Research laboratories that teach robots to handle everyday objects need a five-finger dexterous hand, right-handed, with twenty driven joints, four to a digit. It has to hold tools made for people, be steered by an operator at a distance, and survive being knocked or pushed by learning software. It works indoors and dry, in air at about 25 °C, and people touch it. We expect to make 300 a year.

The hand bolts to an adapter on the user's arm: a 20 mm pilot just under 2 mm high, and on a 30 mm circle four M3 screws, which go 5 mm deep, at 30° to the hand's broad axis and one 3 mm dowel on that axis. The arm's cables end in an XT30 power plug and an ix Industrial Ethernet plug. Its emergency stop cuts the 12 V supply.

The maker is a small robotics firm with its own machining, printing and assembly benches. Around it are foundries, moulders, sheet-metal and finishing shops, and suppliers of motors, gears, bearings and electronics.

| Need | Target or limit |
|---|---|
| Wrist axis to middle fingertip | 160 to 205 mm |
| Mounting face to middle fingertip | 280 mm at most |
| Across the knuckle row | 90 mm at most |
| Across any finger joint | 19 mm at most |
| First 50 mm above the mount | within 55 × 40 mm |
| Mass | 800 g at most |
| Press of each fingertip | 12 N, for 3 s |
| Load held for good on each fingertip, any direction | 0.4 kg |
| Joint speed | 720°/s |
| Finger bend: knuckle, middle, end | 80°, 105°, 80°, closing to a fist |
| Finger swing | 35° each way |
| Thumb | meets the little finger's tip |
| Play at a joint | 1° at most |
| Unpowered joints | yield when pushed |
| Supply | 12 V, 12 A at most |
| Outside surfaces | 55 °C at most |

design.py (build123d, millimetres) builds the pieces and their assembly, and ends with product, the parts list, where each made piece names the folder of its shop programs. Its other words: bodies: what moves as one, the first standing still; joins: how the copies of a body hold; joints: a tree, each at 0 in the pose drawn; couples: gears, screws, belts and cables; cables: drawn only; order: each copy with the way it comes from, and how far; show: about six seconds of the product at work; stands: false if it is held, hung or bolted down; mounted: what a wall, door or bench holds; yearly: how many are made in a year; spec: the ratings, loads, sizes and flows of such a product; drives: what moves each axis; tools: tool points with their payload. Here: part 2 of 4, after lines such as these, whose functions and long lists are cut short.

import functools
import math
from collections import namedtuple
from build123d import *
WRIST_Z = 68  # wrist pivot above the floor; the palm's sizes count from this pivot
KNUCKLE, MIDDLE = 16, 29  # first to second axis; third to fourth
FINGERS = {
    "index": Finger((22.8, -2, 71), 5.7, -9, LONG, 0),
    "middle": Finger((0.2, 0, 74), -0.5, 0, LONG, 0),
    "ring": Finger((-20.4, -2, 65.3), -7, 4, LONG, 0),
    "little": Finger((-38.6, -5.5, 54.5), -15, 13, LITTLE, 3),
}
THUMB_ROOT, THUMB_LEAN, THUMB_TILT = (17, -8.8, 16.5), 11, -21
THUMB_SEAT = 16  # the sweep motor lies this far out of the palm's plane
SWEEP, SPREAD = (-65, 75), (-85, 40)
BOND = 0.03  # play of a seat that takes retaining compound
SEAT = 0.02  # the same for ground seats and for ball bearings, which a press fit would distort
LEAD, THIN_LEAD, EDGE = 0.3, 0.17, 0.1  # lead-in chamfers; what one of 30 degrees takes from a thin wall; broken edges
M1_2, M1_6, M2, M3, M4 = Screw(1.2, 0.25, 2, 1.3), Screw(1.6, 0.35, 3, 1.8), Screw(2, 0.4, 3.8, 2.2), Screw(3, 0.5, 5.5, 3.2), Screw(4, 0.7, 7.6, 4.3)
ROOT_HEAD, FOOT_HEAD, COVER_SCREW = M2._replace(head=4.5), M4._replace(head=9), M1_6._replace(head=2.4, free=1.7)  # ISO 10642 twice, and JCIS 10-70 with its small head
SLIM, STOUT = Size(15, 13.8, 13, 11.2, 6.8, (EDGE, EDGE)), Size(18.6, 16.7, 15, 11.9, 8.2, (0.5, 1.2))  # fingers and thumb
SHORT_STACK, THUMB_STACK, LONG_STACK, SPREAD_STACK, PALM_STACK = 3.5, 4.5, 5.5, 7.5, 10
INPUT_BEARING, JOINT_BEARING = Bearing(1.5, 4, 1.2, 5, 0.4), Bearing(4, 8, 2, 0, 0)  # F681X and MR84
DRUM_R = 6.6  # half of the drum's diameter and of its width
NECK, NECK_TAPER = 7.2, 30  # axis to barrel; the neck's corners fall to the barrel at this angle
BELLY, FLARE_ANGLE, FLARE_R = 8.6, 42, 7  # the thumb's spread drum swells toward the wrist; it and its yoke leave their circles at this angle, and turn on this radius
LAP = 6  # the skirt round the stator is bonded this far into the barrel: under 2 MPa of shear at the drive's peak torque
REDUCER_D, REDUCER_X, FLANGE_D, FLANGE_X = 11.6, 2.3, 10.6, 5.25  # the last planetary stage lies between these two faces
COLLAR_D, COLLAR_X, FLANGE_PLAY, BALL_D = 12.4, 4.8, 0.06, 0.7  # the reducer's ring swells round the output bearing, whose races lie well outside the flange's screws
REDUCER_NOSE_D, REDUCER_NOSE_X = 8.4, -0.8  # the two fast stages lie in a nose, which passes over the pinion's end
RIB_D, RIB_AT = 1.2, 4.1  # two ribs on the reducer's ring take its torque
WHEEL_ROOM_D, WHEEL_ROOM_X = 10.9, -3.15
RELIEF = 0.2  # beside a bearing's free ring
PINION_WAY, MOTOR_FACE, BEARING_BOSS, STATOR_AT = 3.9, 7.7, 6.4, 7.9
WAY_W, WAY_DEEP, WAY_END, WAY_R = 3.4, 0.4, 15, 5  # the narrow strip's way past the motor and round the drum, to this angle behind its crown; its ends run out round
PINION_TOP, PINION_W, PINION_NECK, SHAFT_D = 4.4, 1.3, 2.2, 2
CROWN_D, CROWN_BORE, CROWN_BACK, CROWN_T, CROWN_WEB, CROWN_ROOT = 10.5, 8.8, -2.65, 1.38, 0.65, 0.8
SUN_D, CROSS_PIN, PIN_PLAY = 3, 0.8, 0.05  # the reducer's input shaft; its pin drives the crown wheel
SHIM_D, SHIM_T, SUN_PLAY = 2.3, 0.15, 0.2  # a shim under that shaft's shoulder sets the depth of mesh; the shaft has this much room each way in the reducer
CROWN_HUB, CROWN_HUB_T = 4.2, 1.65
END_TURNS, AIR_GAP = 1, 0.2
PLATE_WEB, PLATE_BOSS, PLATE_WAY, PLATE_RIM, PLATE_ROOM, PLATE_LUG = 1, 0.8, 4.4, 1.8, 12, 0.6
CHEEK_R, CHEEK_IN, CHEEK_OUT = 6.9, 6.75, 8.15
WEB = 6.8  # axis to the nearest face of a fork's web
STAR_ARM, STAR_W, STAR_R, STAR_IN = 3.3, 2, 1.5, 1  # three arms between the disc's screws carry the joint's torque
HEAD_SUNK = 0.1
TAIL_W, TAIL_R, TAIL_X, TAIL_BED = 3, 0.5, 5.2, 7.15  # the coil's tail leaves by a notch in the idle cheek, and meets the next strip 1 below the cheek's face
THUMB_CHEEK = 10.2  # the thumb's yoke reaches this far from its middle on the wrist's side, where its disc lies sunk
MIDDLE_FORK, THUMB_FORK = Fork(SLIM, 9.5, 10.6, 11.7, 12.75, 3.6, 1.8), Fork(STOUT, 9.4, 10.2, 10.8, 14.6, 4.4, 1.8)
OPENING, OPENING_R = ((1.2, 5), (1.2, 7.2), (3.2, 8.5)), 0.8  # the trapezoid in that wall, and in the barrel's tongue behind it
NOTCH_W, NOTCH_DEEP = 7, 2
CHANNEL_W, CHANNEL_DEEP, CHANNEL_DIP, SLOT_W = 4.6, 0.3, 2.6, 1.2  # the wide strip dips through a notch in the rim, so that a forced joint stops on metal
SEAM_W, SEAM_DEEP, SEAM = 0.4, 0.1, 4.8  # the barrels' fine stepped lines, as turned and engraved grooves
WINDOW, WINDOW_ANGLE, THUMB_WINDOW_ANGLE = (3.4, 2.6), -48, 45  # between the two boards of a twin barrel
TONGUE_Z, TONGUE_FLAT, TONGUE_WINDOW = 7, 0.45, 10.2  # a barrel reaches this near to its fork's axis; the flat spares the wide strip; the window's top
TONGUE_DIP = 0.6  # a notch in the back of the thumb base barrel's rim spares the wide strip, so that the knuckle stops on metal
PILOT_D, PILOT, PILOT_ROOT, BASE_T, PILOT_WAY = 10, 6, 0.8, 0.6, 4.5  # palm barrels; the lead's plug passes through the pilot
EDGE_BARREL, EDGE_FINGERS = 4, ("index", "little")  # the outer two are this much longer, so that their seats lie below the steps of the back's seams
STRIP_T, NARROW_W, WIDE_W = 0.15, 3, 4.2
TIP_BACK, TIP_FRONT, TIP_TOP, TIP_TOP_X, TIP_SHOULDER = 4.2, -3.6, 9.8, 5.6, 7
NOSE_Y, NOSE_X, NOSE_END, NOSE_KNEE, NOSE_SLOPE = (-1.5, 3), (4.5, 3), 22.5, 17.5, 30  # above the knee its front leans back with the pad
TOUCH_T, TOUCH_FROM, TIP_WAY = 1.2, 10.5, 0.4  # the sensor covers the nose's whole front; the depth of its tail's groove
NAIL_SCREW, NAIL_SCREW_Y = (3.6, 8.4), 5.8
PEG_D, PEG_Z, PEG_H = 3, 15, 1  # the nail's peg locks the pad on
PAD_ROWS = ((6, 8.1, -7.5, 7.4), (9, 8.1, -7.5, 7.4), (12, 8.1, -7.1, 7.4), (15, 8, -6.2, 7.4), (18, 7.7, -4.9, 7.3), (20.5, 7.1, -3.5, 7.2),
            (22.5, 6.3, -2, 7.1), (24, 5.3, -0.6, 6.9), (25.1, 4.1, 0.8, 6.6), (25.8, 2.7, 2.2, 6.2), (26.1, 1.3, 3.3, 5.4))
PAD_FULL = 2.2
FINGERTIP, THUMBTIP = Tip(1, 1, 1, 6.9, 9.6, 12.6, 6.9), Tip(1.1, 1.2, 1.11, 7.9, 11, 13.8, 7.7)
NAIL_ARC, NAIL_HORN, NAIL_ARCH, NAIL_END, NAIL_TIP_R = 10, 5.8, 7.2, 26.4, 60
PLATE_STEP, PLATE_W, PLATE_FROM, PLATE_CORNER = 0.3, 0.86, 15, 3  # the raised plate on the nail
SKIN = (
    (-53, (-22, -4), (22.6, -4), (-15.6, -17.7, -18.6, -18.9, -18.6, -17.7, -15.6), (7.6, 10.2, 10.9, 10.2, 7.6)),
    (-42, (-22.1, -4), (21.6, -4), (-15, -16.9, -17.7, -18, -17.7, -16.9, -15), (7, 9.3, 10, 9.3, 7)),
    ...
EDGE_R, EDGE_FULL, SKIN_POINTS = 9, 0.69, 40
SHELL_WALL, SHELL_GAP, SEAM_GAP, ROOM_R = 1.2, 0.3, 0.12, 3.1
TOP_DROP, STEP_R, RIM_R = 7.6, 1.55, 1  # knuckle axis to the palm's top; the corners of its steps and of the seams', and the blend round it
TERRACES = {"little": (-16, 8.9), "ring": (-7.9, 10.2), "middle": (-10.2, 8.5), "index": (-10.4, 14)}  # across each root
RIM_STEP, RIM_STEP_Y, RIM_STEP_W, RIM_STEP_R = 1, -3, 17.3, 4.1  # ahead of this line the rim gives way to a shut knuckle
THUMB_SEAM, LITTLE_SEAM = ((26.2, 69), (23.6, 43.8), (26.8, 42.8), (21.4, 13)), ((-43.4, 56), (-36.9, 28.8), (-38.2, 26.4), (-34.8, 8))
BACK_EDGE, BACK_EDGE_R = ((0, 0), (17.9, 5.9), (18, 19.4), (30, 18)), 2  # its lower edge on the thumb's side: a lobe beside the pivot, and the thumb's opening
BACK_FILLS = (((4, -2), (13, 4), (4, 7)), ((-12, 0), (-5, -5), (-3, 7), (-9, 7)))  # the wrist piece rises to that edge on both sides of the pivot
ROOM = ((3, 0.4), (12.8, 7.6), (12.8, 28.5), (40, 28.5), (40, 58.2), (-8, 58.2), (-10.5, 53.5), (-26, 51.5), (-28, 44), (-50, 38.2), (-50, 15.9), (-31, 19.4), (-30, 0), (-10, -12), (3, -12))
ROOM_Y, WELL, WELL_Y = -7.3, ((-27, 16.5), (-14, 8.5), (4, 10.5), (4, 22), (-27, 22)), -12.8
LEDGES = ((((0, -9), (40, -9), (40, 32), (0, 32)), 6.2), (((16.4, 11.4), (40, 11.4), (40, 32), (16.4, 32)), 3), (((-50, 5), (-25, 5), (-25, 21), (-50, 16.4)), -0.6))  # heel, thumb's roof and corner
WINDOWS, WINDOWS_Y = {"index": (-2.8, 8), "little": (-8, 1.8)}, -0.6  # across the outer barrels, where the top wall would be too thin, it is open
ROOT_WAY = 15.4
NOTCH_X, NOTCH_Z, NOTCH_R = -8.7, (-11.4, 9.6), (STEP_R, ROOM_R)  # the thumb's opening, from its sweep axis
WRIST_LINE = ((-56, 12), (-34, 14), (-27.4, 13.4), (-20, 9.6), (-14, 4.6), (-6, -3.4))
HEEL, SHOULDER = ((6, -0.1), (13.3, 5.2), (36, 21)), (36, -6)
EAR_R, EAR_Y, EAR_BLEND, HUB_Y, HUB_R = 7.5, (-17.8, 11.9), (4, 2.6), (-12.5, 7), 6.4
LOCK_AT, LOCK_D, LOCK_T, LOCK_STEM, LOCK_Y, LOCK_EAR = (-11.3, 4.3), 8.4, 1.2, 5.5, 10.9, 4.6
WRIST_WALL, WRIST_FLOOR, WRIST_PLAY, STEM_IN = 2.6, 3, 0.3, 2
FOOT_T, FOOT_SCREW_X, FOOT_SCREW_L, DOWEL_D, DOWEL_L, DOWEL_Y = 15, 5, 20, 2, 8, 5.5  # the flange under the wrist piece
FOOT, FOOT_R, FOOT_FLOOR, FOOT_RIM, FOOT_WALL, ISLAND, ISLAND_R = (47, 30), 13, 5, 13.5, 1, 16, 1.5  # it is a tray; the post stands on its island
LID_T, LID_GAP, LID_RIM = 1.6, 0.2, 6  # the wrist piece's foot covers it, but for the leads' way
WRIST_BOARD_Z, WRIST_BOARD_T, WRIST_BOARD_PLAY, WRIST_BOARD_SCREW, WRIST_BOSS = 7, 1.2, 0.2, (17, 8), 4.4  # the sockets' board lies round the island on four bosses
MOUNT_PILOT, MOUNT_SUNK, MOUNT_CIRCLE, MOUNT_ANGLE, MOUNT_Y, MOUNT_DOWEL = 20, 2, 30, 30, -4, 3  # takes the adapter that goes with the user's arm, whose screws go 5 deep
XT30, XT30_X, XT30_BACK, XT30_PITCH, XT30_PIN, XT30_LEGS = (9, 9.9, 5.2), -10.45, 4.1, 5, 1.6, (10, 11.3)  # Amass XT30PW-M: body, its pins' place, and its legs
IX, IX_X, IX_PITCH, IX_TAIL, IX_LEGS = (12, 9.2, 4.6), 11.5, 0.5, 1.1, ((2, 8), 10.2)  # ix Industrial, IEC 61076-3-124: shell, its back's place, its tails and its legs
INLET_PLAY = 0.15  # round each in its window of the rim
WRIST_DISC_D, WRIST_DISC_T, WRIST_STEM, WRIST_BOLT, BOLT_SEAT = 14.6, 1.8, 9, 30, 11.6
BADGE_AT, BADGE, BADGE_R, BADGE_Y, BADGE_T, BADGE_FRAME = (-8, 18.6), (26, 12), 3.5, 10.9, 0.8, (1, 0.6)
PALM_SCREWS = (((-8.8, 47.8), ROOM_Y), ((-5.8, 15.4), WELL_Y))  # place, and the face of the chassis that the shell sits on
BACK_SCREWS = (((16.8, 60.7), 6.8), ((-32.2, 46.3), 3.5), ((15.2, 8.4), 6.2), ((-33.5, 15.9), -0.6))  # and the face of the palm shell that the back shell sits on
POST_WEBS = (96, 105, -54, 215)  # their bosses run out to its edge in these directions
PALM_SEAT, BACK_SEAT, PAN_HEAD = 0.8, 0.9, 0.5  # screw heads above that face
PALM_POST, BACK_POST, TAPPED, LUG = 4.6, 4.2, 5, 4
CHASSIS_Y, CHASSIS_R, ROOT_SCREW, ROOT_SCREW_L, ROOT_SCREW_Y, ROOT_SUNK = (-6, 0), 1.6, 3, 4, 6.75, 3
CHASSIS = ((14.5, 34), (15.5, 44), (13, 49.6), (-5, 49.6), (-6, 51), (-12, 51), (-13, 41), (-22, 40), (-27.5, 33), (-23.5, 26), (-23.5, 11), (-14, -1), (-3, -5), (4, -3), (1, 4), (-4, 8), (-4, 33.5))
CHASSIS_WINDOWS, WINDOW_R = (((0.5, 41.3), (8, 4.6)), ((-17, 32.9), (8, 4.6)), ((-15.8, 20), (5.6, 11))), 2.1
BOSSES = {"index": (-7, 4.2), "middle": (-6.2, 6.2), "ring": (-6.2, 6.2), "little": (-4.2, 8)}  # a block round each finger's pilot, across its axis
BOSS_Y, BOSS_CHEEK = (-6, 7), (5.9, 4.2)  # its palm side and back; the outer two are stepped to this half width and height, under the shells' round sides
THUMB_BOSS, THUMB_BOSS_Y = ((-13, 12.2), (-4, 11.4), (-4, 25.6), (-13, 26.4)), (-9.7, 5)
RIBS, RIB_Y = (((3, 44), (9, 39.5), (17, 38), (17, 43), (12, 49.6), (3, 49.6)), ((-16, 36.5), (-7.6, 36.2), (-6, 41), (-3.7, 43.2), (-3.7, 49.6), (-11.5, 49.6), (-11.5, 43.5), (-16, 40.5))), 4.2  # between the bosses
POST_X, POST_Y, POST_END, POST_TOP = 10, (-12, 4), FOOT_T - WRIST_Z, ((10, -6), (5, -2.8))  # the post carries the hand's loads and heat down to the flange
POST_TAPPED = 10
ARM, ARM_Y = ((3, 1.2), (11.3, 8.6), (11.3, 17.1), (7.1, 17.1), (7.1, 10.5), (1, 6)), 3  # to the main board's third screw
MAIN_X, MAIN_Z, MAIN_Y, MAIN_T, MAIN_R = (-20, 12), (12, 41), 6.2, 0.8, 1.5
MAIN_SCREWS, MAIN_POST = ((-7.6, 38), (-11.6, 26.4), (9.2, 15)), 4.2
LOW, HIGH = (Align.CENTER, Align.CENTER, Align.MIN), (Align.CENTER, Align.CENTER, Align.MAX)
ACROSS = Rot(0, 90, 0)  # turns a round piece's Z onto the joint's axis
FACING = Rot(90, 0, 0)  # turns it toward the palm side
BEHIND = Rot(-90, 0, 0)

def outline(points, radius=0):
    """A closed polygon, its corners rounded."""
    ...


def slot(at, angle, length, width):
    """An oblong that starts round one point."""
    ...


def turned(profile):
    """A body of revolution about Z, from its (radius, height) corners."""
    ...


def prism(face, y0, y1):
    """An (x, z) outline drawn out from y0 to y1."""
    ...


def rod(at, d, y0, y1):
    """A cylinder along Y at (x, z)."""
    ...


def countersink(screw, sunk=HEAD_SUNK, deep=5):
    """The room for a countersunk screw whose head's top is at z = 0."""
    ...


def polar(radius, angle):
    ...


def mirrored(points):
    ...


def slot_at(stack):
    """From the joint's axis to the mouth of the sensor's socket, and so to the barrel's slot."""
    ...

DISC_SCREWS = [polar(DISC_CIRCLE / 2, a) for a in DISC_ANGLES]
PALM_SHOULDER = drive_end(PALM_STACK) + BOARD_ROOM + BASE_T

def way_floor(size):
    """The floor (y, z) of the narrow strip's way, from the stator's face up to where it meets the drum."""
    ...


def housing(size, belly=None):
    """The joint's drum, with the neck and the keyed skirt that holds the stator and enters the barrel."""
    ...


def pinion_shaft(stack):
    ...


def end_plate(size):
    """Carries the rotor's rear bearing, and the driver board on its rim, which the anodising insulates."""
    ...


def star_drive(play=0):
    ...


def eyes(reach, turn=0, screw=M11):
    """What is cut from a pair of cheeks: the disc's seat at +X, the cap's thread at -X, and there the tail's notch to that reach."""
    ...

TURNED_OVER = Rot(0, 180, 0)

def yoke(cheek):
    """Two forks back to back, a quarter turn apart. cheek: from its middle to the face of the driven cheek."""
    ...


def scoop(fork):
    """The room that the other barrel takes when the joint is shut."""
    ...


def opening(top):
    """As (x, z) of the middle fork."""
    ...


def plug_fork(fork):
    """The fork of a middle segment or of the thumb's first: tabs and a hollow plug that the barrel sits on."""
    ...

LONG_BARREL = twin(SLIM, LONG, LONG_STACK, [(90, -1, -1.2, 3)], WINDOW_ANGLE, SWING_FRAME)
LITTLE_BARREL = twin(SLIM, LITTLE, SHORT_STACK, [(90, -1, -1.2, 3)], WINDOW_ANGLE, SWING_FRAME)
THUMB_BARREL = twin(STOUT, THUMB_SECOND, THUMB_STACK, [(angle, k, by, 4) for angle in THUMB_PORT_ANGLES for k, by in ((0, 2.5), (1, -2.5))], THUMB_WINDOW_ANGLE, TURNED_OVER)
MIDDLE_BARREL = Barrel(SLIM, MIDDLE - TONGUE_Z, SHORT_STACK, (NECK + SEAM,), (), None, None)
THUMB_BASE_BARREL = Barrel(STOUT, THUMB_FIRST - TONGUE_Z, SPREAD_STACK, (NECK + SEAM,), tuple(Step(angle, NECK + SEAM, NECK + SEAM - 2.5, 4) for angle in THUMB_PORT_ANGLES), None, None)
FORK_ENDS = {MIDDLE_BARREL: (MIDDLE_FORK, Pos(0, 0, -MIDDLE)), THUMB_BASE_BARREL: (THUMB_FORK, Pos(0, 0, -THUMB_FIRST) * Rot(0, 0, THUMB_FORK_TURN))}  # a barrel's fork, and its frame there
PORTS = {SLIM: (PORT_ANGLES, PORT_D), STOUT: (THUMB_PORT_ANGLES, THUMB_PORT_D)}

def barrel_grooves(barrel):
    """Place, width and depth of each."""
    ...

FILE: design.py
def barrel_outside(barrel):
    """(radius, z) corners, downward."""
    r, (across, along) = barrel.size.outside / 2, barrel.size.bevel
    seams = [p for z, w, deep in barrel_grooves(barrel) for p in ((r, w / 2 - z), (r - deep, w / 2 - z), (r - deep, -w / 2 - z), (r, -w / 2 - z))]
    return [(r - across, -NECK), (r, -NECK - along), *seams, (r, along - barrel.length), (r - across, -barrel.length)]


def mouth(size, lap):
    """The counterbore for a skirt or plug, as (radius, depth); a cone leads on into the stator's bore."""
    r = size.skirt / 2
    return [(r + THIN_LEAD, 0), (r, LEAD), *([(r, lap + RELIEF), (size.bore / 2, lap + RELIEF + 2 * LEAD)] if lap else [])]


def barrel_inside(barrel):
    """In the middle barrel, skirt and plug all but meet."""
    laps = {MIDDLE_BARREL: (0, 0), THUMB_BASE_BARREL: (LAP, THUMB_FORK.top - TONGUE_Z)}.get(barrel, (LAP, LAP))
    return [(r, -NECK - depth) for r, depth in mouth(barrel.size, laps[0])] + [(r, depth - barrel.length) for r, depth in mouth(barrel.size, laps[1])[::-1]]


def flank(size, x):
    """A notch's side through a barrel's wall, from outside in; its inner edge is broken to clear the cutter's round on what enters."""
    y = math.sqrt((size.skirt / 2) ** 2 - x ** 2)
    return [(x, size.outside), (x, y + 2 * EDGE), (x + 4 * EDGE, y - 5 * EDGE)]


def rim_notches(size):
    """For the key on the palm side, and for the wide strip behind: outline (x, y) and depth."""
    key = [(x, -y) for x, y in flank(size, NOTCH_W / 2)]
    return [(mirrored([*key, (key[-1][0], 0)]), NOTCH_DEEP), (mirrored([(CHANNEL_W / 2, size.outside), (CHANNEL_W / 2, 0)]), CHANNEL_DIP)]


def fork_notches(fork):
    """What a barrel's end gives up to the fork: outline (x, y) and height. The tabs are let in; the middle barrel goes past the web only with its tongue, and the thumb's clears the wide strip."""
    side, far = mirrored([(y, x) for x, y in flank(fork.size, fork.arm + BOND)]), fork.size.outside
    front = [(far, 0), (-far, 0), (-far, -far), (far, -far)], fork.web
    back = mirrored([(CHANNEL_W / 2, far), (CHANNEL_W / 2, 0)]), TONGUE_Z + TONGUE_DIP
    return [(side + [(-x, -y) for x, y in side], fork.seat), front if fork == MIDDLE_FORK else back]


@functools.cache
def drive_cuts(size, stack):
    """What a drive needs of its barrel: the rim's notches, and the wide strip's channel and slot."""
    r = size.outside / 2
    with BuildPart() as part:
        for corners, depth in rim_notches(size):
            extrude(Plane.XY.offset(-NECK) * outline(corners), depth, both=True)
        with BuildSketch(Plane.XZ.offset(CHANNEL_DEEP - r)):
            Rectangle(CHANNEL_W, slot_at(stack) + SLOT_W / 2, align=(Align.CENTER, Align.MAX))
        extrude(amount=-1)
        with BuildSketch(Plane.XZ.offset(-r)):
            with Locations((0, -slot_at(stack))):
                SlotOverall(CHANNEL_W, SLOT_W)
        extrude(amount=r - size.bore / 2 + 1)
    return part.part


def window_z(barrel):
    """Window and ports lie over the gap between the two boards."""
    return -(barrel.length + NECK) / 2


def seam_step(size, step):
    """Three fine lines that leave a seam and come back to it."""
    middle, length = -(step.seam + step.to) / 2, abs(step.to - step.seam)
    with BuildPart() as part:
        with BuildSketch(Plane.YZ.rotated((0, 0, step.angle))):
            with Locations((0, middle)):
                Rectangle(step.width + 2 * SEAM_DEEP, length + 2 * SEAM_DEEP)
                Rectangle(step.width - 2 * SEAM_DEEP, length - 2 * SEAM_DEEP, mode=Mode.SUBTRACT)
        extrude(amount=size.outside)
        with Locations((0, 0, middle)):
            Cylinder(size.outside / 2 - SEAM_DEEP, 2 * length, mode=Mode.SUBTRACT)
    return part.part


@functools.cache
def sleeve(barrel):
    r = barrel.size.outside / 2
    with BuildPart() as part:
        add(turned(barrel_outside(barrel) + barrel_inside(barrel)[::-1]))
        for frame in (Pos(), barrel.inner) if barrel.inner else (Pos(),):
            add(frame * drive_cuts(barrel.size, barrel.stack), mode=Mode.SUBTRACT)
        for step in barrel.steps:
            add(seam_step(barrel.size, step), mode=Mode.SUBTRACT)
        if barrel.window:
            with BuildSketch(Plane.YZ.rotated((0, 0, barrel.window))):
                with Locations((0, window_z(barrel))):
                    RectangleRounded(*WINDOW, 0.6)
            extrude(amount=r, mode=Mode.SUBTRACT)
            angles, port = PORTS[barrel.size]
            with Locations(*[Rot(0, 0, a) * Pos(0, 0, window_z(barrel)) * ACROSS for a in angles]):
                Cylinder(port / 2, r + 1, align=LOW, mode=Mode.SUBTRACT)
        if barrel in FORK_ENDS:
            fork, frame = FORK_ENDS[barrel]
            for corners, height in fork_notches(fork):
                extrude(frame * outline(corners), height, mode=Mode.SUBTRACT)
            add(frame * scoop(fork), mode=Mode.SUBTRACT)
        if barrel == MIDDLE_BARREL:
            add(frame * prism(opening(TONGUE_WINDOW), 0, r), mode=Mode.SUBTRACT)
            with Locations(frame * Pos(0, r - TONGUE_FLAT, OPENING[-1][1])):
                Box(CHANNEL_W, r, r, align=(Align.CENTER, Align.MIN, Align.MAX), mode=Mode.SUBTRACT)
    return part.part


def palm_barrel_outside(shoulder):
    r, pilot, end = SLIM.outside / 2, (PILOT_D - BOND) / 2, -shoulder - PILOT
    return [(r - EDGE, -NECK), (r, -NECK - EDGE), (r, EDGE - shoulder), (r - EDGE, -shoulder), (pilot + PILOT_ROOT, -shoulder),
            (pilot, -shoulder - PILOT_ROOT), (pilot, end + LEAD), (pilot - LEAD, end)]


def palm_barrel_inside(shoulder):
    r, floor = SLIM.bore / 2, BASE_T - shoulder
    return [*[(x, -NECK - depth) for x, depth in mouth(SLIM, LAP)], (r, floor + LEAD), (r - LEAD, floor), (PILOT_WAY / 2, floor), (PILOT_WAY / 2, -shoulder - PILOT)]


@functools.cache
def palm_barrel(shoulder):
    """Can of a root motor; its pilot enters the chassis"""
    with BuildPart() as part:
        add(turned(palm_barrel_outside(shoulder) + palm_barrel_inside(shoulder)[::-1]))
        add(drive_cuts(SLIM, PALM_STACK), mode=Mode.SUBTRACT)
        add(rod((0, -shoulder - ROOT_SCREW), M2.d, 0, PILOT_D), mode=Mode.SUBTRACT)
    return part.part


# ================================================================ fingertips
def bridge_outline():
    return outline(mirrored([(CHEEK_OUT, WEB), (CHEEK_OUT, TIP_SHOULDER), (TIP_TOP_X, TIP_TOP)]))


def nose_outline():
    return outline(mirrored([(NOSE_X[0], TIP_TOP - 1), (NOSE_X[0], TIP_TOP + 3), (NOSE_X[1], NOSE_END), (NOSE_X[1], NOSE_END + TOUCH_T)]))


def nose_front(start, out=0):
    """As (y, z) from that height up to the nose's end, or a line that far ahead of it."""
    lean, (dy, dz) = (NOSE_END - NOSE_KNEE) * math.tan(math.radians(NOSE_SLOPE)), polar(out, 180 - NOSE_SLOPE)
    return [(NOSE_Y[0] - out, start), (NOSE_Y[0] - out, NOSE_KNEE + out * math.tan(math.radians(NOSE_SLOPE / 2))), (NOSE_Y[0] + lean + dy, NOSE_END + dz)]


def across_nose(side):
    """A (y, z) outline, as wide as the nose."""
    with BuildPart() as part:
        extrude(Plane.YZ * outline(side), NOSE_X[0], both=True)
        add(through(nose_outline()), mode=Mode.INTERSECT)
    return part.part


def nose():
    return across_nose([*nose_front(WEB), (NOSE_Y[1], NOSE_END), (NOSE_Y[1], WEB)])


@functools.cache
def touch_sensor(start=TOUCH_FROM):
    return across_nose(nose_front(start) + nose_front(start, TOUCH_T)[::-1])


NAIL_SCREWS = [(way * NAIL_SCREW[0], NAIL_SCREW[1]) for way in (-1, 1)]
TIP_WAY_Y = NOSE_Y[0] - TAIL_W / 2  # the tail runs under the bridge, and up through a notch in its front


@functools.cache
def make_tip_core():
    """The last fork, with the nose that carries sensor and pad."""
    with BuildPart() as part:
        with BuildSketch(Plane.YZ):
            Circle(CHEEK_R)
            with Locations((TIP_FRONT, 0)):
                Rectangle(TIP_BACK - TIP_FRONT, WEB, align=Align.MIN)
        extrude(amount=CHEEK_OUT, both=True)
        Box(2 * CHEEK_IN, KNUCKLE, KNUCKLE, mode=Mode.SUBTRACT)
        add(prism(bridge_outline(), TIP_FRONT, TIP_BACK))
        add(nose())
        add(eyes(WEB + TIP_WAY), mode=Mode.SUBTRACT)
        add([rod(at, COVER_SCREW.d, 0, TIP_BACK) for at in NAIL_SCREWS], mode=Mode.SUBTRACT)
        with BuildSketch(Plane.XY.offset(WEB)):
            add([slot((0, 0), 180, TAIL_X, TAIL_W), slot((0, 0), -90, -TIP_WAY_Y, TAIL_W)])
        extrude(amount=TIP_WAY, mode=Mode.SUBTRACT)
        extrude(Plane.XY.offset(WEB) * slot((0, TIP_WAY_Y), -90, TAIL_W, TAIL_W), TIP_TOP - WEB, mode=Mode.SUBTRACT)
    return part.part


@functools.cache
def pad_body(tip):
    """The fingertip's whole outer form."""
    wires = []
    for z, half, front, back in PAD_ROWS:
        front, back = TIP_BACK + (front - TIP_BACK) * (1 + (tip.deep - 1) * 0.7), TIP_BACK + (back - TIP_BACK) * tip.deep
        full = lambda v: math.copysign(abs(v) ** (2 / PAD_FULL), v)
        ring = [polar(1, 90 + 30 * k) for k in range(12)]
        points = [(half * tip.wide * full(round(c, 6)), (front + back) / 2 + (back - front) / 2 * full(round(s, 6)), PAD_ROWS[0][0] + (z - PAD_ROWS[0][0]) * (1 + (tip.long - 1) * 1.3)) for c, s in ring]
        wires.append(Wire([Edge.make_spline(points, periodic=True, parameters=list(range(13)))]))
    return Solid.make_loft(wires)


def pad_pocket(tip):
    """What the mould's core forms: the arch, and the room for bridge, nose and sensor."""
    with BuildPart() as part:
        with BuildSketch(Plane.XZ):
            with Locations((0, tip.arch - CHEEK_OUT)):
                Circle(CHEEK_OUT)
        extrude(amount=KNUCKLE, both=True)
        add(prism(outline(mirrored([(KNUCKLE, 0), (KNUCKLE, TIP_SHOULDER), (CHEEK_OUT, TIP_SHOULDER), (TIP_TOP_X, TIP_TOP)])), TIP_FRONT, KNUCKLE))
        add([nose(), touch_sensor(WEB)])
    return part.part


@functools.cache
def pad(tip):
    """A silicone sock over the nose. Its whole front bears on the sensor, and on no metal."""
    with BuildPart() as part:
        add(pad_body(tip))
        split(bisect_by=Plane.XY.offset(tip.base), keep=Keep.TOP)
        split(bisect_by=Plane.XZ.offset(-TIP_BACK), keep=Keep.TOP)
        add(pad_pocket(tip), mode=Mode.SUBTRACT)
        add(rod((0, PEG_Z), PEG_D, NOSE_Y[1] - 1, TIP_BACK), mode=Mode.SUBTRACT)
    return part.part


def nail_outline(tip, share=1, start=None):
    """Seen from the back: the whole nail, or its raised plate."""
    half, end = tip.nail_w / 2 * share, NAIL_END * tip.long
    with BuildSketch() as sketch:
        with BuildLine():
            EllipticalCenterArc((0, end - 1.35 * half), half, 1.35 * half, start_angle=0, arc_size=180)
            if start:
                FilletPolyline((-half, end - 1.35 * half), (-half, start), (half, start), (half, end - 1.35 * half), radius=PLATE_CORNER)
            else:
                Polyline((-half, end - 1.35 * half), (-half, NAIL_HORN), (1.2 - half, NAIL_HORN))
                ThreePointArc((1.2 - half, NAIL_HORN), (0, NAIL_ARCH), (half - 1.2, NAIL_HORN))
                Polyline((half - 1.2, NAIL_HORN), (half, NAIL_HORN), (half, end - 1.35 * half))
        make_face()
    return sketch.face()


def nail_dome(tip, rise):
    """Round across the finger, and a long arc along it."""
    arc = NAIL_ARC * tip.wide + rise
    with BuildPart() as part:
        with Locations(Pos(0, tip.crown - NAIL_TIP_R * 2, PLATE_FROM - 3) * ACROSS):
            Torus(NAIL_TIP_R * 2 - NAIL_ARC * tip.wide, arc)
    return part.part

@functools.cache
def nail(tip):
    with BuildPart() as part:
        add(prism(nail_outline(tip), TIP_BACK, KNUCKLE))
        add(nail_dome(tip, PLATE_STEP), mode=Mode.INTERSECT)
        rest = prism(nail_outline(tip), TIP_BACK, KNUCKLE) - prism(Pos(0, 0.1) * nail_outline(tip, PLATE_W, PLATE_FROM * tip.long), TIP_BACK, KNUCKLE)
        add(rest - nail_dome(tip, 0), mode=Mode.SUBTRACT)
        add(rod((0, PEG_Z), PEG_D, TIP_BACK - PEG_H, TIP_BACK))
        with Locations(*[Pos(x, NAIL_SCREW_Y, z) * BEHIND for x, z in NAIL_SCREWS]):
            add(countersink(COVER_SCREW, 1.8), mode=Mode.SUBTRACT)
    return part.part


# ================================================================ palm
def lean_frame(finger):
    return Pos(*finger.root) * Rot(0, finger.lean, 0)


ROOTS = {name: lean_frame(f) * Rot(0, 0, f.roll) for name, f in FINGERS.items()}
THUMB_AXIS = Pos(*THUMB_ROOT) * Rot(0, THUMB_LEAN, 0) * Rot(THUMB_TILT, 0, 0)
ROOTS["thumb"] = THUMB_AXIS * Rot(0, 0, -THUMB_SEAT) * ACROSS
SEATS = {name: root * Pos(0, 0, -PALM_SHOULDER - EDGE_BARREL * (name in EDGE_FINGERS)) for name, root in ROOTS.items()}  # where the barrels' shoulders stand on the chassis


def seen(frame, x, z):
    """A point of a leaning frame, as (x, z) of the palm."""
    p = (frame * Pos(x, 0, z)).position
    return p.X, p.Z


def skin_section(row, wall):
    z, (x0, y0), (x1, y1), front, back = row
    a, b = x0 + EDGE_R, x1 - EDGE_R
    corner = lambda x, y, inner, to: (inner + (x - inner) * math.sqrt(0.5), y + (to - y) * EDGE_FULL)
    run = lambda ys: [(a + (b - a) * k / (len(ys) - 1), y) for k, y in enumerate(ys)]
    behind = run(back)[::-1]
    points = [*behind[2:], corner(x0, y0, a, back[0]), (x0, y0), corner(x0, y0, a, front[0]), *run(front), corner(x1, y1, b, front[-1]), (x1, y1), corner(x1, y1, b, back[-1]), *behind[:2]]
    curve = Edge.make_spline([(x, y, z) for x, y in points], periodic=True)
    even = [curve.position_at(k / SKIN_POINTS) + Vector(0, 0, wall).cross(curve.tangent_at(k / SKIN_POINTS)) for k in range(SKIN_POINTS)]
    return Wire([Edge.make_spline(even, periodic=True, parameters=list(range(SKIN_POINTS + 1)))])


def midway(a, b, c, d):
    """The row between b and c, on a smooth curve through all four."""
    return tuple(map(midway, a, b, c, d)) if isinstance(a, tuple) else (9 * (b + c) - a - d) / 16


def beyond(a, b):
    return tuple(map(beyond, a, b)) if isinstance(a, tuple) else 2 * a - b


def finer(rows):
    ends = [beyond(*rows[:2]), *rows, beyond(*rows[:-3:-1])]
    return [*[row for k in range(len(rows) - 1) for row in (rows[k], midway(*ends[k:k + 4]))], rows[-1]]


@functools.cache
def skin(wall=0):
    """The one form that runs from the forearm to the knuckles; with a wall, the room inside it."""
    return Solid.make_loft([skin_section(row, wall) for row in finer(SKIN)])


def through(face):
    return prism(face, -30, 30)


def wrist_line(drop=0):
    return Edge.make_spline([(x, z - drop) for x, z in WRIST_LINE])


def terraces():
    return [seen(lean_frame(FINGERS[name]), x, -TOP_DROP) for name, across in TERRACES.items() for x in across]


@functools.cache
def palm_form():
    """Both shells as one solid, before they are parted and cut off at the wrist."""
    top, low = terraces(), -2 * EAR_R
    with BuildSketch() as side:
        with BuildLine():
            FilletPolyline(*top, radius=STEP_R)
            Polyline(top[-1], (top[-1][0], low), (top[0][0], low), top[0])
        make_face()
    with BuildPart() as part:
        add(skin())
        add(through(side.face()), mode=Mode.INTERSECT)
        fillet(part.edges().filter_by(GeomType.BSPLINE).filter_by(lambda edge: edge.bounding_box().min.Z > top[0][1]), RIM_R)
    return part.part


def above_wrist(edge):
    """All above the wrist's line, which goes on through those corners, and outside the pivot's ears."""
    with BuildSketch() as sketch:
        with BuildLine():
            add(wrist_line())
            Polyline(WRIST_LINE[-1], *edge, (edge[-1][0], WRIST_Z + 2), (WRIST_LINE[0][0], WRIST_Z + 2), WRIST_LINE[0])
        make_face()
        Circle(EAR_R + SHELL_GAP, mode=Mode.SUBTRACT)
    return sketch.face()


@functools.cache
def between_seams(gap=0):
    low = -2 * EAR_R
    with BuildSketch() as sketch:
        add(outline([*THUMB_SEAM, (THUMB_SEAM[-1][0], low), (LITTLE_SEAM[-1][0], low), *LITTLE_SEAM[::-1], (LITTLE_SEAM[0][0], THUMB_SEAM[0][1])], STEP_R + SEAM_GAP))
        if gap:
            offset(amount=-gap)
    return sketch.face()


def widened(face, by):
    with BuildSketch() as sketch:
        add(face)
        offset(amount=by)
    return sketch.face()


def bosses(more=0, longer=0):
    """The chassis's blocks round the fingers' pilots: corners (x, z), palm side and back."""
    half, high = BOSS_CHEEK
    blocks = [*[(name, across, BOSS_Y) for name, across in BOSSES.items()], *[(name, (-half, half), (-high, high)) for name in EDGE_FINGERS]]
    level = lambda name: Pos(SEATS[name].position) * Rot(0, FINGERS[name].lean, 0)
    return [([seen(level(name), x, z) for x, z in ((left - more, longer), (left - more, -PILOT - longer), (right + more, -PILOT - longer), (right + more, longer))],
             FINGERS[name].root[1] + front - more, FINGERS[name].root[1] + back) for name, (left, right), (front, back) in blocks]


def palm_floors():
    """The room's floors, the ledges that the back shell lies on or over, and the top wall's two windows: outline and level."""
    inside = lambda face: (face & between_seams()).face()
    room = inside(outline(ROOM, ROOM_R))
    pockets = [*[(inside(outline(corners, STEP_R)), y) for corners, y, _ in bosses(SHELL_GAP, STEP_R) if y < ROOM_Y],
               (widened(outline(THUMB_BOSS), STEP_R), THUMB_BOSS_Y[0] - SHELL_GAP), (outline(WELL, ROOM_R), WELL_Y)]
    seats = [(Pos(polar(-LUG, angle)) * slot(at, angle, 3 * LUG, BACK_POST + 2 * SHELL_GAP), y) for (at, y), angle in zip(BACK_SCREWS[:2], POST_WEBS)]
    windows = [outline([seen(lean_frame(FINGERS[name]), x, z) for x, z in ((a, 0), (a, -KNUCKLE), (b, -KNUCKLE), (b, 0))]) for name, (a, b) in WINDOWS.items()]
    ledges = [(outline(corners) if y < 0 else inside(outline(corners)), y) for corners, y in LEDGES]
    return [(room, ROOM_Y), *pockets, *ledges, *seats, *[(inside(face), WINDOWS_Y) for face in windows]]


def thumb_openings():
    """Where the thumb's yoke sweeps: two pockets, one from the palm side and one square to the wall behind it. Each is a plane on its floor, and an outline."""
    back, high = -THUMB_SEAT - SWEEP[0], NOTCH_Z[1] - NOTCH_Z[0]
    corner = -NOTCH_X * math.tan(math.radians((90 - back) / 2))
    middle = THUMB_AXIS * Pos(0, 0, sum(NOTCH_Z) / 2)
    floors = middle * Pos(NOTCH_X, corner, 0) * FACING, middle * Rot(0, 0, back) * Pos(-corner - 1, -NOTCH_X, 0) * FACING
    return [(Plane(floor), Pos(KNUCKLE, 0) * outline(mirrored([(KNUCKLE, -high / 2), (KNUCKLE, high / 2)]), radius)) for floor, radius in zip(floors, NOTCH_R)]


def thumb_opening():
    return [Solid.extrude(floor * face, floor.z_dir * 2 * KNUCKLE) for floor, face in thumb_openings()]


def rim_step():
    with BuildSketch() as sketch:
        with Locations((0, RIM_STEP_Y)):
            RectangleRounded(RIM_STEP_W, KNUCKLE, RIM_STEP_R, align=(Align.CENTER, Align.MAX))
    return sketch.face()


def badge_outline(more=0):
    with BuildSketch() as sketch:
        RectangleRounded(BADGE[0] + 2 * more, BADGE[1] + 2 * more, BADGE_R + more)
    return sketch.face()


@functools.cache
def palm_tub():
    """The palm shell as it is milled from the front and the back."""
    with BuildPart() as part:
        add(palm_form())
        add(through(above_wrist(HEEL)), mode=Mode.INTERSECT)
        add([prism(face, y, 30) for face, y in palm_floors()], mode=Mode.SUBTRACT)
        top = between_seams() & Pos(0, WRIST_Z) * Face.make_rect(2 * WRIST_Z, WRIST_Z)
        add(prism(top.face(), WINDOWS_Y, 30) - skin(SHELL_WALL + 2 * SEAM_GAP), mode=Mode.SUBTRACT)
    return part.part


@functools.cache
def make_palm_shell():
    """A tub, open to the back. The digits' barrels enter it through bores, and the back shell is screwed to it."""
    with BuildPart() as part:
        add(palm_tub())
        with Locations(*SEATS.values()):
            Cylinder(ROOT_WAY / 2, PALM_SHOULDER, align=LOW, mode=Mode.SUBTRACT)
        for name in FINGERS:
            extrude(ROOTS[name] * Pos(0, 0, -TOP_DROP - RIM_STEP) * rim_step(), TOP_DROP, mode=Mode.SUBTRACT)
        add(thumb_opening(), mode=Mode.SUBTRACT)
        for at, y in PALM_SCREWS:
            add([rod(at, M1_6.free, -30, y), rod(at, M1_6.head + 0.2, -30, y - PALM_SEAT)], mode=Mode.SUBTRACT)
        add([rod(at, COVER_SCREW.d, y - LUG, y) for at, y in BACK_SCREWS], mode=Mode.SUBTRACT)
    return part.part


@functools.cache
def back_outline():
    with BuildSketch() as sketch:
        add(above_wrist(BACK_EDGE))
        with Locations(LOCK_AT):
            Circle(LOCK_EAR + SHELL_GAP, mode=Mode.SUBTRACT)
        add(outline([LOCK_AT, (0, 0), (0, -EAR_R), (LOCK_AT[0], -EAR_R)]), mode=Mode.SUBTRACT)
        fillet(sketch.vertices().filter_by(lambda corner: LITTLE_SEAM[-1][0] < corner.X < THUMB_SEAM[-1][0]), BACK_EDGE_R)
        add(between_seams(SEAM_GAP), mode=Mode.INTERSECT)
    return sketch.face()


def back_bosses():
    return [(slot(at, angle, 2 * LUG, BACK_POST), y) for (at, y), angle in zip(BACK_SCREWS, POST_WEBS)]


@functools.cache
def make_back_shell():
    """A cover that lies flush between the palm shell's sides, on four bosses."""
    with BuildPart() as room:
        add(skin(SHELL_WALL))
        add([prism(face, y, 30) for face, y in back_bosses()], mode=Mode.SUBTRACT)
    with BuildPart() as part:
        add(palm_form())
        add(prism(back_outline(), BACK_SCREWS[3][1], 30), mode=Mode.INTERSECT)
        add(prism(Pos(BADGE_AT) * badge_outline(BADGE_FRAME[0]), 0, BADGE_Y + BADGE_FRAME[1]))
        add(room.part, mode=Mode.SUBTRACT)
        add(prism(outline([(HEEL[1][0], 0), (30, 0), (30, LEDGES[1][0][0][1] + SHELL_GAP), (HEEL[1][0], LEDGES[1][0][0][1] + SHELL_GAP)]), -30, BACK_SCREWS[2][1]), mode=Mode.SUBTRACT)
        add(prism(Pos(BADGE_AT) * badge_outline(SHELL_GAP), BADGE_Y, 30), mode=Mode.SUBTRACT)
        for at, y in BACK_SCREWS:
            add([rod(at, COVER_SCREW.free, y, 30), rod(at, COVER_SCREW.head + 0.2, y + BACK_SEAT, 30)], mode=Mode.SUBTRACT)
    return part.part


@functools.cache
def make_badge():
    with BuildPart() as part:
        extrude(badge_outline(), BADGE_T)
    return part.part


def chassis_holes():
    """Tapped holes: place, screw, the face they start from, and their depth along Y."""
    return [(at, M1_6, y, TAPPED) for at, y in PALM_SCREWS] + [(at, M1_6, MAIN_Y, -TAPPED) for at in MAIN_SCREWS] + [(LOCK_AT, M2, HUB_Y[1] - STEM_IN, -TAPPED - 1)]


FOOT_SCREWS = [(way * FOOT_SCREW_X, MOUNT_Y) for way in (-1, 1)]
DOWELS = [(0, MOUNT_Y + way * DOWEL_Y) for way in (-1, 1)]
DOWEL_SUNK = DOWEL_L / 2  # in the post


@functools.cache
def chassis_body():
    """The chassis as it is milled from the front and the back."""
    with BuildPart() as part:
        with BuildSketch(Plane.XZ.offset(-CHASSIS_Y[1])):
            add(outline(CHASSIS, CHASSIS_R))
            for at, size in CHASSIS_WINDOWS:
                with Locations(at):
                    RectangleRounded(*size, WINDOW_R, mode=Mode.SUBTRACT)
        extrude(amount=CHASSIS_Y[1] - CHASSIS_Y[0])
        add([prism(outline(corners), front, back) for corners, front, back in bosses()])
        add(prism(outline(THUMB_BOSS), *THUMB_BOSS_Y))
        add([rod((0, 0), 2 * HUB_R, *HUB_Y), prism(slot((0, 0), math.degrees(math.atan2(*LOCK_AT[::-1])), math.hypot(*LOCK_AT), LOCK_D), CHASSIS_Y[1], HUB_Y[1])])
        add(prism(outline(mirrored([(POST_X, POST_END), *POST_TOP])), *POST_Y))
        add(prism(outline([(-POST_X, 0), (-POST_X, POST_TOP[0][1]), (0, POST_TOP[0][1]), (0, 0)]), CHASSIS_Y[0], POST_Y[1]))
        (upper, upper_y), (lower, lower_y) = PALM_SCREWS
        add([rod(upper, PALM_POST, upper_y, CHASSIS_Y[1]), prism(slot(lower, 180, LUG, PALM_POST), lower_y, CHASSIS_Y[0])])
        add([prism(outline(rib, CHASSIS_R), CHASSIS_Y[1], RIB_Y) for rib in RIBS])
        add([prism(slot(at, angle, LUG, MAIN_POST), CHASSIS_Y[1], MAIN_Y) for at, angle in zip(MAIN_SCREWS, (180, -90))])
        add(prism(outline(ARM, CHASSIS_R), ARM_Y, MAIN_Y))
    return part.part


@functools.cache
def make_chassis():
    """Carries the five root motors, the main board, the palm shell and the wrist piece, and stands on the flange"""
    r = PILOT_D / 2
    with BuildPart() as part:
        add(chassis_body())
        with Locations(*SEATS.values()):
            Cylinder(ROOT_WAY / 2, PALM_SHOULDER, align=LOW, mode=Mode.SUBTRACT)
            add(turned([(0, 0), (r + PILOT_ROOT + 0.1, 0), (r, -PILOT_ROOT - 0.1), (r, -PILOT - STEM_IN), (0, -PILOT - STEM_IN)]), mode=Mode.SUBTRACT)
        with Locations(*[seat * Pos(0, ROOT_SCREW_Y, -ROOT_SCREW) * BEHIND for seat in SEATS.values()]):
            add(countersink(ROOT_HEAD, ROOT_SUNK, 3), mode=Mode.SUBTRACT)
        add([rod((0, 0), WRIST_STEM, y, y + STEM_IN) for y in (HUB_Y[0], HUB_Y[1] - STEM_IN)], mode=Mode.SUBTRACT)
        add([rod((0, 0), M4.free, *HUB_Y), rod(LOCK_AT, LOCK_STEM, HUB_Y[1] - STEM_IN, HUB_Y[1])], mode=Mode.SUBTRACT)
        for places, d, depth in ((FOOT_SCREWS, M4.d, POST_TAPPED), (DOWELS, DOWEL_D, DOWEL_SUNK)):
            with Locations(*[(x, y, POST_END) for x, y in places]):
                Cylinder(d / 2, depth, align=LOW, mode=Mode.SUBTRACT)
        add([rod(at, screw.d, *sorted((y, y + depth))) for at, screw, y, depth in chassis_holes()], mode=Mode.SUBTRACT)
    return part.part


MAIN_FRAME = Location(Plane((0, MAIN_Y, 0), x_dir=(-1, 0, 0), z_dir=(0, 1, 0)))  # the board's parts face the back


@functools.cache
def make_main_board():
    with BuildPart() as part:
        with BuildSketch():
            with Locations((-sum(MAIN_X) / 2, sum(MAIN_Z) / 2)):
                RectangleRounded(MAIN_X[1] - MAIN_X[0], MAIN_Z[1] - MAIN_Z[0], MAIN_R)
            with Locations(*[(-x, z) for x, z in MAIN_SCREWS]):
                Circle(M1_6.free / 2, mode=Mode.SUBTRACT)
        extrude(amount=MAIN_T)
    return part.part


# ================================================================ wrist
MOUNT_HOLES = [(x, MOUNT_Y + y) for x, y in (polar(MOUNT_CIRCLE / 2, a) for a in (MOUNT_ANGLE, 180 - MOUNT_ANGLE, 180 + MOUNT_ANGLE, -MOUNT_ANGLE))]
FOOT_HEAD_Z = MOUNT_SUNK + HEAD_SUNK - WRIST_Z
WRIST_BOARD_FRAME, WRIST_BOARD_TOP = Pos(0, MOUNT_Y, WRIST_BOARD_Z - WRIST_Z), WRIST_BOARD_Z + WRIST_BOARD_T - WRIST_Z
WRIST_BOARD_SCREWS = [(across * WRIST_BOARD_SCREW[0], way * WRIST_BOARD_SCREW[1]) for across in (-1, 1) for way in (-1, 1)]
INLET_WINDOWS = {-1: XT30[1] + 2 * INLET_PLAY, 1: IX[1] + 2 * INLET_PLAY}  # their widths, at each end


def foot_outline(inside=0):
    with BuildSketch() as sketch:
        RectangleRounded(FOOT[0] - 2 * inside, FOOT[1] - 2 * inside, FOOT_R - inside)
    return sketch.face()


def island_outline(more=0):
    with BuildSketch() as sketch:
        RectangleRounded(ISLAND + 2 * more, ISLAND + 2 * more, ISLAND_R + more)
    return sketch.face()


@functools.cache
def make_wrist_board():
    """Carries both outside sockets, so that a plug's pull goes through their legs and its screws; and isolates the Ethernet"""
    with BuildPart() as part:
        with BuildSketch():
            add(foot_outline(FOOT_WALL + WRIST_BOARD_PLAY))
            add(island_outline(WRIST_BOARD_PLAY), mode=Mode.SUBTRACT)
            with Locations(*WRIST_BOARD_SCREWS):
                Circle(M2.free / 2, mode=Mode.SUBTRACT)
        extrude(amount=WRIST_BOARD_T)
    return part.part


@functools.cache
def make_wrist_flange():
    """The foot of the chassis's post, with the mounting face, and a tray for the sockets' board"""
    level = lambda z: Plane(Pos(0, MOUNT_Y, z - WRIST_Z))
    with BuildPart() as part:
        extrude(level(0) * foot_outline(), FOOT_RIM)
        extrude(level(WRIST_BOARD_Z) * foot_outline(FOOT_WALL), FOOT_RIM, mode=Mode.SUBTRACT)
        with BuildSketch(level(FOOT_FLOOR)):
            add(foot_outline(FOOT_WALL + WRIST_BOARD_PLAY))
            add([slot(at, math.degrees(math.atan2(*at[::-1])), 2 * WRIST_BOSS, WRIST_BOSS) for at in WRIST_BOARD_SCREWS], mode=Mode.SUBTRACT)
            offset(amount=-ISLAND_R)
            offset(amount=ISLAND_R)
        extrude(amount=FOOT_RIM, mode=Mode.SUBTRACT)
        extrude(level(FOOT_FLOOR) * island_outline(), FOOT_T - FOOT_FLOOR)
        with Locations(*[WRIST_BOARD_FRAME * Pos(at) for at in WRIST_BOARD_SCREWS]):
            Cylinder(M2.d / 2, TAPPED, align=HIGH, mode=Mode.SUBTRACT)
        for way, width in INLET_WINDOWS.items():
            with Locations((way * FOOT[0] / 2, MOUNT_Y, WRIST_BOARD_TOP - INLET_PLAY)):
                Box(4 * FOOT_WALL, width, FOOT_RIM, align=LOW, mode=Mode.SUBTRACT)
        with Locations((0, MOUNT_Y, -WRIST_Z)):
            Cylinder(MOUNT_PILOT / 2, MOUNT_SUNK, align=LOW, mode=Mode.SUBTRACT)
            Cone(MOUNT_PILOT / 2 + LEAD, MOUNT_PILOT / 2, LEAD, align=LOW, mode=Mode.SUBTRACT)
        for places, d in ((MOUNT_HOLES, M3.d), ([(MOUNT_CIRCLE / 2, MOUNT_Y)], MOUNT_DOWEL), (DOWELS, DOWEL_D + SEAT)):
            with Locations(*[(x, y, -WRIST_Z) for x, y in places]):
                Cylinder(d / 2, FOOT_T, align=LOW, mode=Mode.SUBTRACT)
        with Locations(*[Pos(x, y, FOOT_HEAD_Z) * TURNED_OVER for x, y in FOOT_SCREWS]):
            add(countersink(FOOT_HEAD, deep=FOOT_T), mode=Mode.SUBTRACT)
    return part.part


@functools.cache
def make_wrist_piece():
    """The forearm stub, a cover that slides over the post: its two ears are reamed for the discs. On one side of the post it is open from end to end, for the leads and their plug."""
    lowered, end, edge = lambda points, drop: [(x, z - drop) for x, z in points], FOOT_RIM + LID_GAP - WRIST_Z, POST_X + WRIST_PLAY
    with BuildSketch() as side:
        with BuildLine():
            add(wrist_line(SHELL_GAP))
            Polyline(*lowered([WRIST_LINE[-1], *HEEL[:2], SHOULDER], SHELL_GAP), (SHOULDER[0], end), (WRIST_LINE[0][0], end), *lowered(WRIST_LINE[:1], SHELL_GAP))
        make_face()
    floor = [(-50, end - 1), (-edge, end - 1), (-edge, end + WRIST_FLOOR), (SHOULDER[0], end + WRIST_FLOOR)]
    hollow = outline([*floor, *lowered([SHOULDER, HEEL[1]], 2 * WRIST_WALL), (edge, -2), (edge, 30), (-50, 30)])
    with BuildPart() as part:
        add(skin())
        with Locations(Pos(0, EAR_Y[0] + WRIST_PLAY, 0) * FACING, Pos(0, EAR_Y[1] - WRIST_PLAY, 0) * BEHIND):
            Cone(EAR_R + EAR_BLEND[0], EAR_R - EDGE, EAR_BLEND[1], align=HIGH)
        add(through(side.face()), mode=Mode.INTERSECT)
        add(skin(WRIST_WALL) & through(hollow), mode=Mode.SUBTRACT)
        add([skin() & prism(outline(corners), HUB_Y[1] + WRIST_PLAY, LOCK_Y) for corners in BACK_FILLS])
        add(prism(Pos(0, -2 * SEAM_GAP) * back_outline(), BACK_SCREWS[2][1] - SHELL_GAP, 30), mode=Mode.SUBTRACT)
        with BuildSketch(Plane(Pos(0, MOUNT_Y, end))):
            add(foot_outline())
            add(foot_outline(LID_RIM) & outline([(-edge, -FOOT[1]), (-edge, FOOT[1]), (-FOOT[0], 0)]), mode=Mode.SUBTRACT)
        extrude(amount=LID_T)
        add([rod((0, 0), 2 * EAR_R, EAR_Y[0], HUB_Y[0]), rod((0, 0), 2 * EAR_R, HUB_Y[1] + WRIST_PLAY, EAR_Y[1]), rod(LOCK_AT, 2 * LOCK_EAR, HUB_Y[1] + WRIST_PLAY, LOCK_Y)])
        add([rod((0, 0), WRIST_STEM, -30, 30), rod(LOCK_AT, LOCK_STEM, 0, 30), *thumb_opening()], mode=Mode.SUBTRACT)
        with Locations((0, MOUNT_Y, end)):
            Box(2 * edge, POST_Y[1] - POST_Y[0] + 2 * WRIST_PLAY, POST_TOP[0][1] - end, align=LOW, mode=Mode.SUBTRACT)
    return part.part


def stem(d, length):
    """It bottoms in the chassis, so that the screw clamps metal and not the ear."""
    r = (d - 0.05) / 2
    return [(r - LEAD, -length), (r, LEAD - length), (r, 0)]


def front_disc_profile():
    """From the ear's face at z = 0; the pivot bolt screws into it."""
    r, length = WRIST_DISC_D / 2, HUB_Y[0] + STEM_IN - EAR_Y[0]
    return [(M4.d / 2, -length), *stem(WRIST_STEM, length), (r, 0), (r, 0.8), (r - 1.2, 0.8), (r - 1.2, WRIST_DISC_T - 0.4), (r - 1.6, WRIST_DISC_T), (3.6, WRIST_DISC_T), (3.3, 1), (M4.d / 2, 1)]


def back_disc_profile():
    r, length, seat = WRIST_DISC_D / 2, EAR_Y[1] - HUB_Y[1] + STEM_IN, BOLT_SEAT - EAR_Y[1]
    return [(M4.free / 2, -length), *stem(WRIST_STEM, length), (r, 0), (r, WRIST_DISC_T - 0.6), (r - 0.6, WRIST_DISC_T), (M4.head / 2 + 0.1, WRIST_DISC_T), (M4.head / 2 + 0.1, seat), (M4.free / 2, seat)]


def lock_bush_profile():
    """A shoulder pin beside the pivot: it keeps the wrist piece from swinging on the hand."""
    r, length, seat = LOCK_D / 2, LOCK_Y - HUB_Y[1] + STEM_IN, LOCK_T - 2.2
    return [(M2.free / 2, -length), *stem(LOCK_STEM, length), (r, 0), (r, LOCK_T - 0.3), (r - 0.3, LOCK_T), (M2.head / 2 + 0.1, LOCK_T), (M2.head / 2 + 0.1, seat), (M2.free / 2, seat)]


def make_front_disc():
    return turned(front_disc_profile())


def make_back_disc():
    return turned(back_disc_profile())


def make_lock_bush():
    return turned(lock_bush_profile())


# ================================================================ one piece, several sizes
def make_finger_housing():
    return housing(SLIM)


def make_thumb_housing():
    return housing(STOUT)


def make_spread_housing():
    return housing(STOUT, BELLY)


def make_yoke():
    return yoke(CHEEK_OUT)


def make_thumb_yoke():
    return yoke(THUMB_CHEEK)


def make_palm_barrel():
    return palm_barrel(PALM_SHOULDER)


def make_edge_barrel():
    return palm_barrel(PALM_SHOULDER + EDGE_BARREL)


def make_short_shaft():
    return pinion_shaft(SHORT_STACK)


def make_thumb_shaft():
    return pinion_shaft(THUMB_STACK)


def make_long_shaft():
    return pinion_shaft(LONG_STACK)


def make_spread_shaft():
    return pinion_shaft(SPREAD_STACK)


def make_palm_shaft():
    return pinion_shaft(PALM_STACK)


def make_finger_plate():
    return end_plate(SLIM)


def make_thumb_plate():
    return end_plate(STOUT)


def make_middle_fork():
    return plug_fork(MIDDLE_FORK)


def make_thumb_fork():
    return plug_fork(THUMB_FORK)


def make_long_barrel():
    return sleeve(LONG_BARREL)


def make_little_barrel():
    return sleeve(LITTLE_BARREL)


def make_middle_barrel():
    return sleeve(MIDDLE_BARREL)


def make_thumb_barrel():
    return sleeve(THUMB_BARREL)

def make_thumb_base_barrel():
    return sleeve(THUMB_BASE_BARREL)


def make_finger_pad():
    return pad(FINGERTIP)


def make_thumb_pad():
    return pad(THUMBTIP)


def make_finger_nail():
    return nail(FINGERTIP)


def make_thumb_nail():
    return nail(THUMBTIP)


# ================================================================ bought parts
@functools.cache
def ring(bore, outside, width):
    return turned([(bore / 2, 0), (outside / 2, 0), (outside / 2, width), (bore / 2, width)])


@functools.cache
def ball_bearing(b):
    """With its flange at z = 0."""
    r, big, inner, outer = b.bore / 2, b.outside / 2, b.bore / 2 + 0.4, b.outside / 2 - 0.4
    flange = [(b.flange / 2, 0), (b.flange / 2, b.flange_t), (big, b.flange_t)] if b.flange else [(big, 0)]
    return turned([(r, 0), (inner, 0), (inner, 0.1), (outer, 0.1), (outer, 0), *flange, (big, b.width), (outer, b.width), (outer, b.width - 0.1), (inner, b.width - 0.1), (inner, b.width), (r, b.width)])


@functools.cache
def stator(size, stack):
    """Laminated stack from z = 0 downward, with potted end turns and a flat for the strip."""
    r, inner, turns = (size.bore - BOND) / 2, size.rotor / 2 + AIR_GAP, size.turns / 2
    with BuildPart() as part:
        add(turned([(inner, END_TURNS), (turns, END_TURNS), (turns, 0), (r - THIN_LEAD, 0), (r, -LEAD), (r, -stack), (turns, -stack), (turns, -stack - END_TURNS), (inner, -stack - END_TURNS)]))
        with Locations((0, WAY_DEEP - size.bore / 2 - 1, 0)):
            Box(size.bore, 2, 3 * stack, mode=Mode.SUBTRACT)
    return part.part


@functools.cache
def rotor(size, stack):
    """Ring magnet on a sleeve that spaces the two bearings."""
    r, hub, front, rear = (SHAFT_D + SEAT) / 2, SHAFT_D / 2 + 0.4, STATOR_AT - MOTOR_FACE, PLATE_BOSS - END_TURNS - stack
    return turned([(r, front), (hub, front), (hub, 0), (size.rotor / 2, 0), (size.rotor / 2, -stack), (hub, -stack), (hub, rear), (r, rear)])


SUN_PIN, SUN_END = 1, REDUCER_NOSE_X + 0.3  # behind the first sun, the input runs on as a pin for the other two


def race():
    """The track of the output bearing's balls."""
    with BuildPart() as part:
        with Locations((0, 0, (FLANGE_X + DRUM_R) / 2)):
            Torus((FLANGE_D + FLANGE_PLAY / 2) / 2, BALL_D / 2)
    return part.part


@functools.cache
def reducer_case():
    r, nose, collar, play, sun, pin = REDUCER_D / 2, REDUCER_NOSE_D / 2, COLLAR_D / 2, (FLANGE_D + FLANGE_PLAY) / 2, SUN_D / 2 + 0.04, SUN_PIN / 2 + 0.04
    with BuildPart() as part:
        add(turned([(sun, REDUCER_NOSE_X), (nose, REDUCER_NOSE_X), (nose, REDUCER_X), (r, REDUCER_X), (r, COLLAR_X), (collar, COLLAR_X), (collar, DRUM_R), (play, DRUM_R), (play, FLANGE_X),
                    (pin, FLANGE_X), (pin, SUN_END + SUN_PLAY), (sun, SUN_END + SUN_PLAY)]))
        add(race(), mode=Mode.SUBTRACT)
        with Locations(*[(RIB_AT, y, REDUCER_X) for y in (-RIB_AT, RIB_AT)]):
            Cylinder(RIB_D / 2, DRUM_R - REDUCER_X, align=LOW)
    return part.part


@functools.cache
def reducer_input():
    end, step = WHEEL_ROOM_X + INPUT_BEARING.flange_t - INPUT_BEARING.width, WHEEL_ROOM_X + INPUT_BEARING.flange_t + SHIM_T
    with BuildPart() as part:
        add(turned([(0, end), (INPUT_BEARING.bore / 2 - THIN_LEAD, end), (INPUT_BEARING.bore / 2, end + LEAD), (INPUT_BEARING.bore / 2, step), (SUN_D / 2, step), (SUN_D / 2, SUN_END),
                    (SUN_PIN / 2, SUN_END), (SUN_PIN / 2, FLANGE_X - SUN_PLAY), (0, FLANGE_X - SUN_PLAY)]))
        with Locations(Pos(0, 0, CROWN_BACK + CROWN_HUB_T - CROSS_PIN / 2) * ACROSS):
            Cylinder(CROSS_PIN / 2, CROWN_HUB)
    return part.part


@functools.cache
def reducer_output():
    r = FLANGE_D / 2
    with BuildPart() as part:
        add(turned([(0, FLANGE_X), (r, FLANGE_X), (r, DRUM_R), (r - LEAD, CHEEK_IN), (0, CHEEK_IN)]))
        add(race(), mode=Mode.SUBTRACT)
        extrude(Plane.XY.offset(CHEEK_IN) * star_drive(), STAR_IN + 0.1, dir=(0, 0, -1), mode=Mode.SUBTRACT)
        with Locations(*[(x, y, CHEEK_IN) for x, y in DISC_SCREWS]):
            Cylinder(M1_2.d / 2, CHEEK_IN - FLANGE_X, align=HIGH, mode=Mode.SUBTRACT)
    return part.part


@functools.cache
def block(x, y, z):
    with BuildPart() as part:
        Box(x, y, z, align=LOW)
    return part.part


@functools.cache
def tablet(d, thick):
    return turned([(0, 0), (d / 2, 0), (d / 2, thick), (0, thick)])


@functools.cache
def narrow_strip(size):
    """Flexible circuit from the barrel's notch up to the drum's crown."""
    r, floor = way_floor(size)
    floor = [(floor[0][0], -NECK - NOTCH_DEEP), *floor[1:]]
    out = [(y - STRIP_T, z) for y, z in floor[:-1]] + [tuple(v * (r + STRIP_T) / r for v in floor[-1])]
    with BuildPart() as part:
        with BuildSketch(Plane.YZ):
            with BuildLine():
                Polyline(*out[::-1], *floor)
                RadiusArc(floor[-1], (0, r), r)
                Line((0, r), (0, r + STRIP_T))
                RadiusArc(out[-1], (0, r + STRIP_T), r + STRIP_T)
            make_face()
        extrude(amount=NARROW_W / 2, both=True)
    return part.part
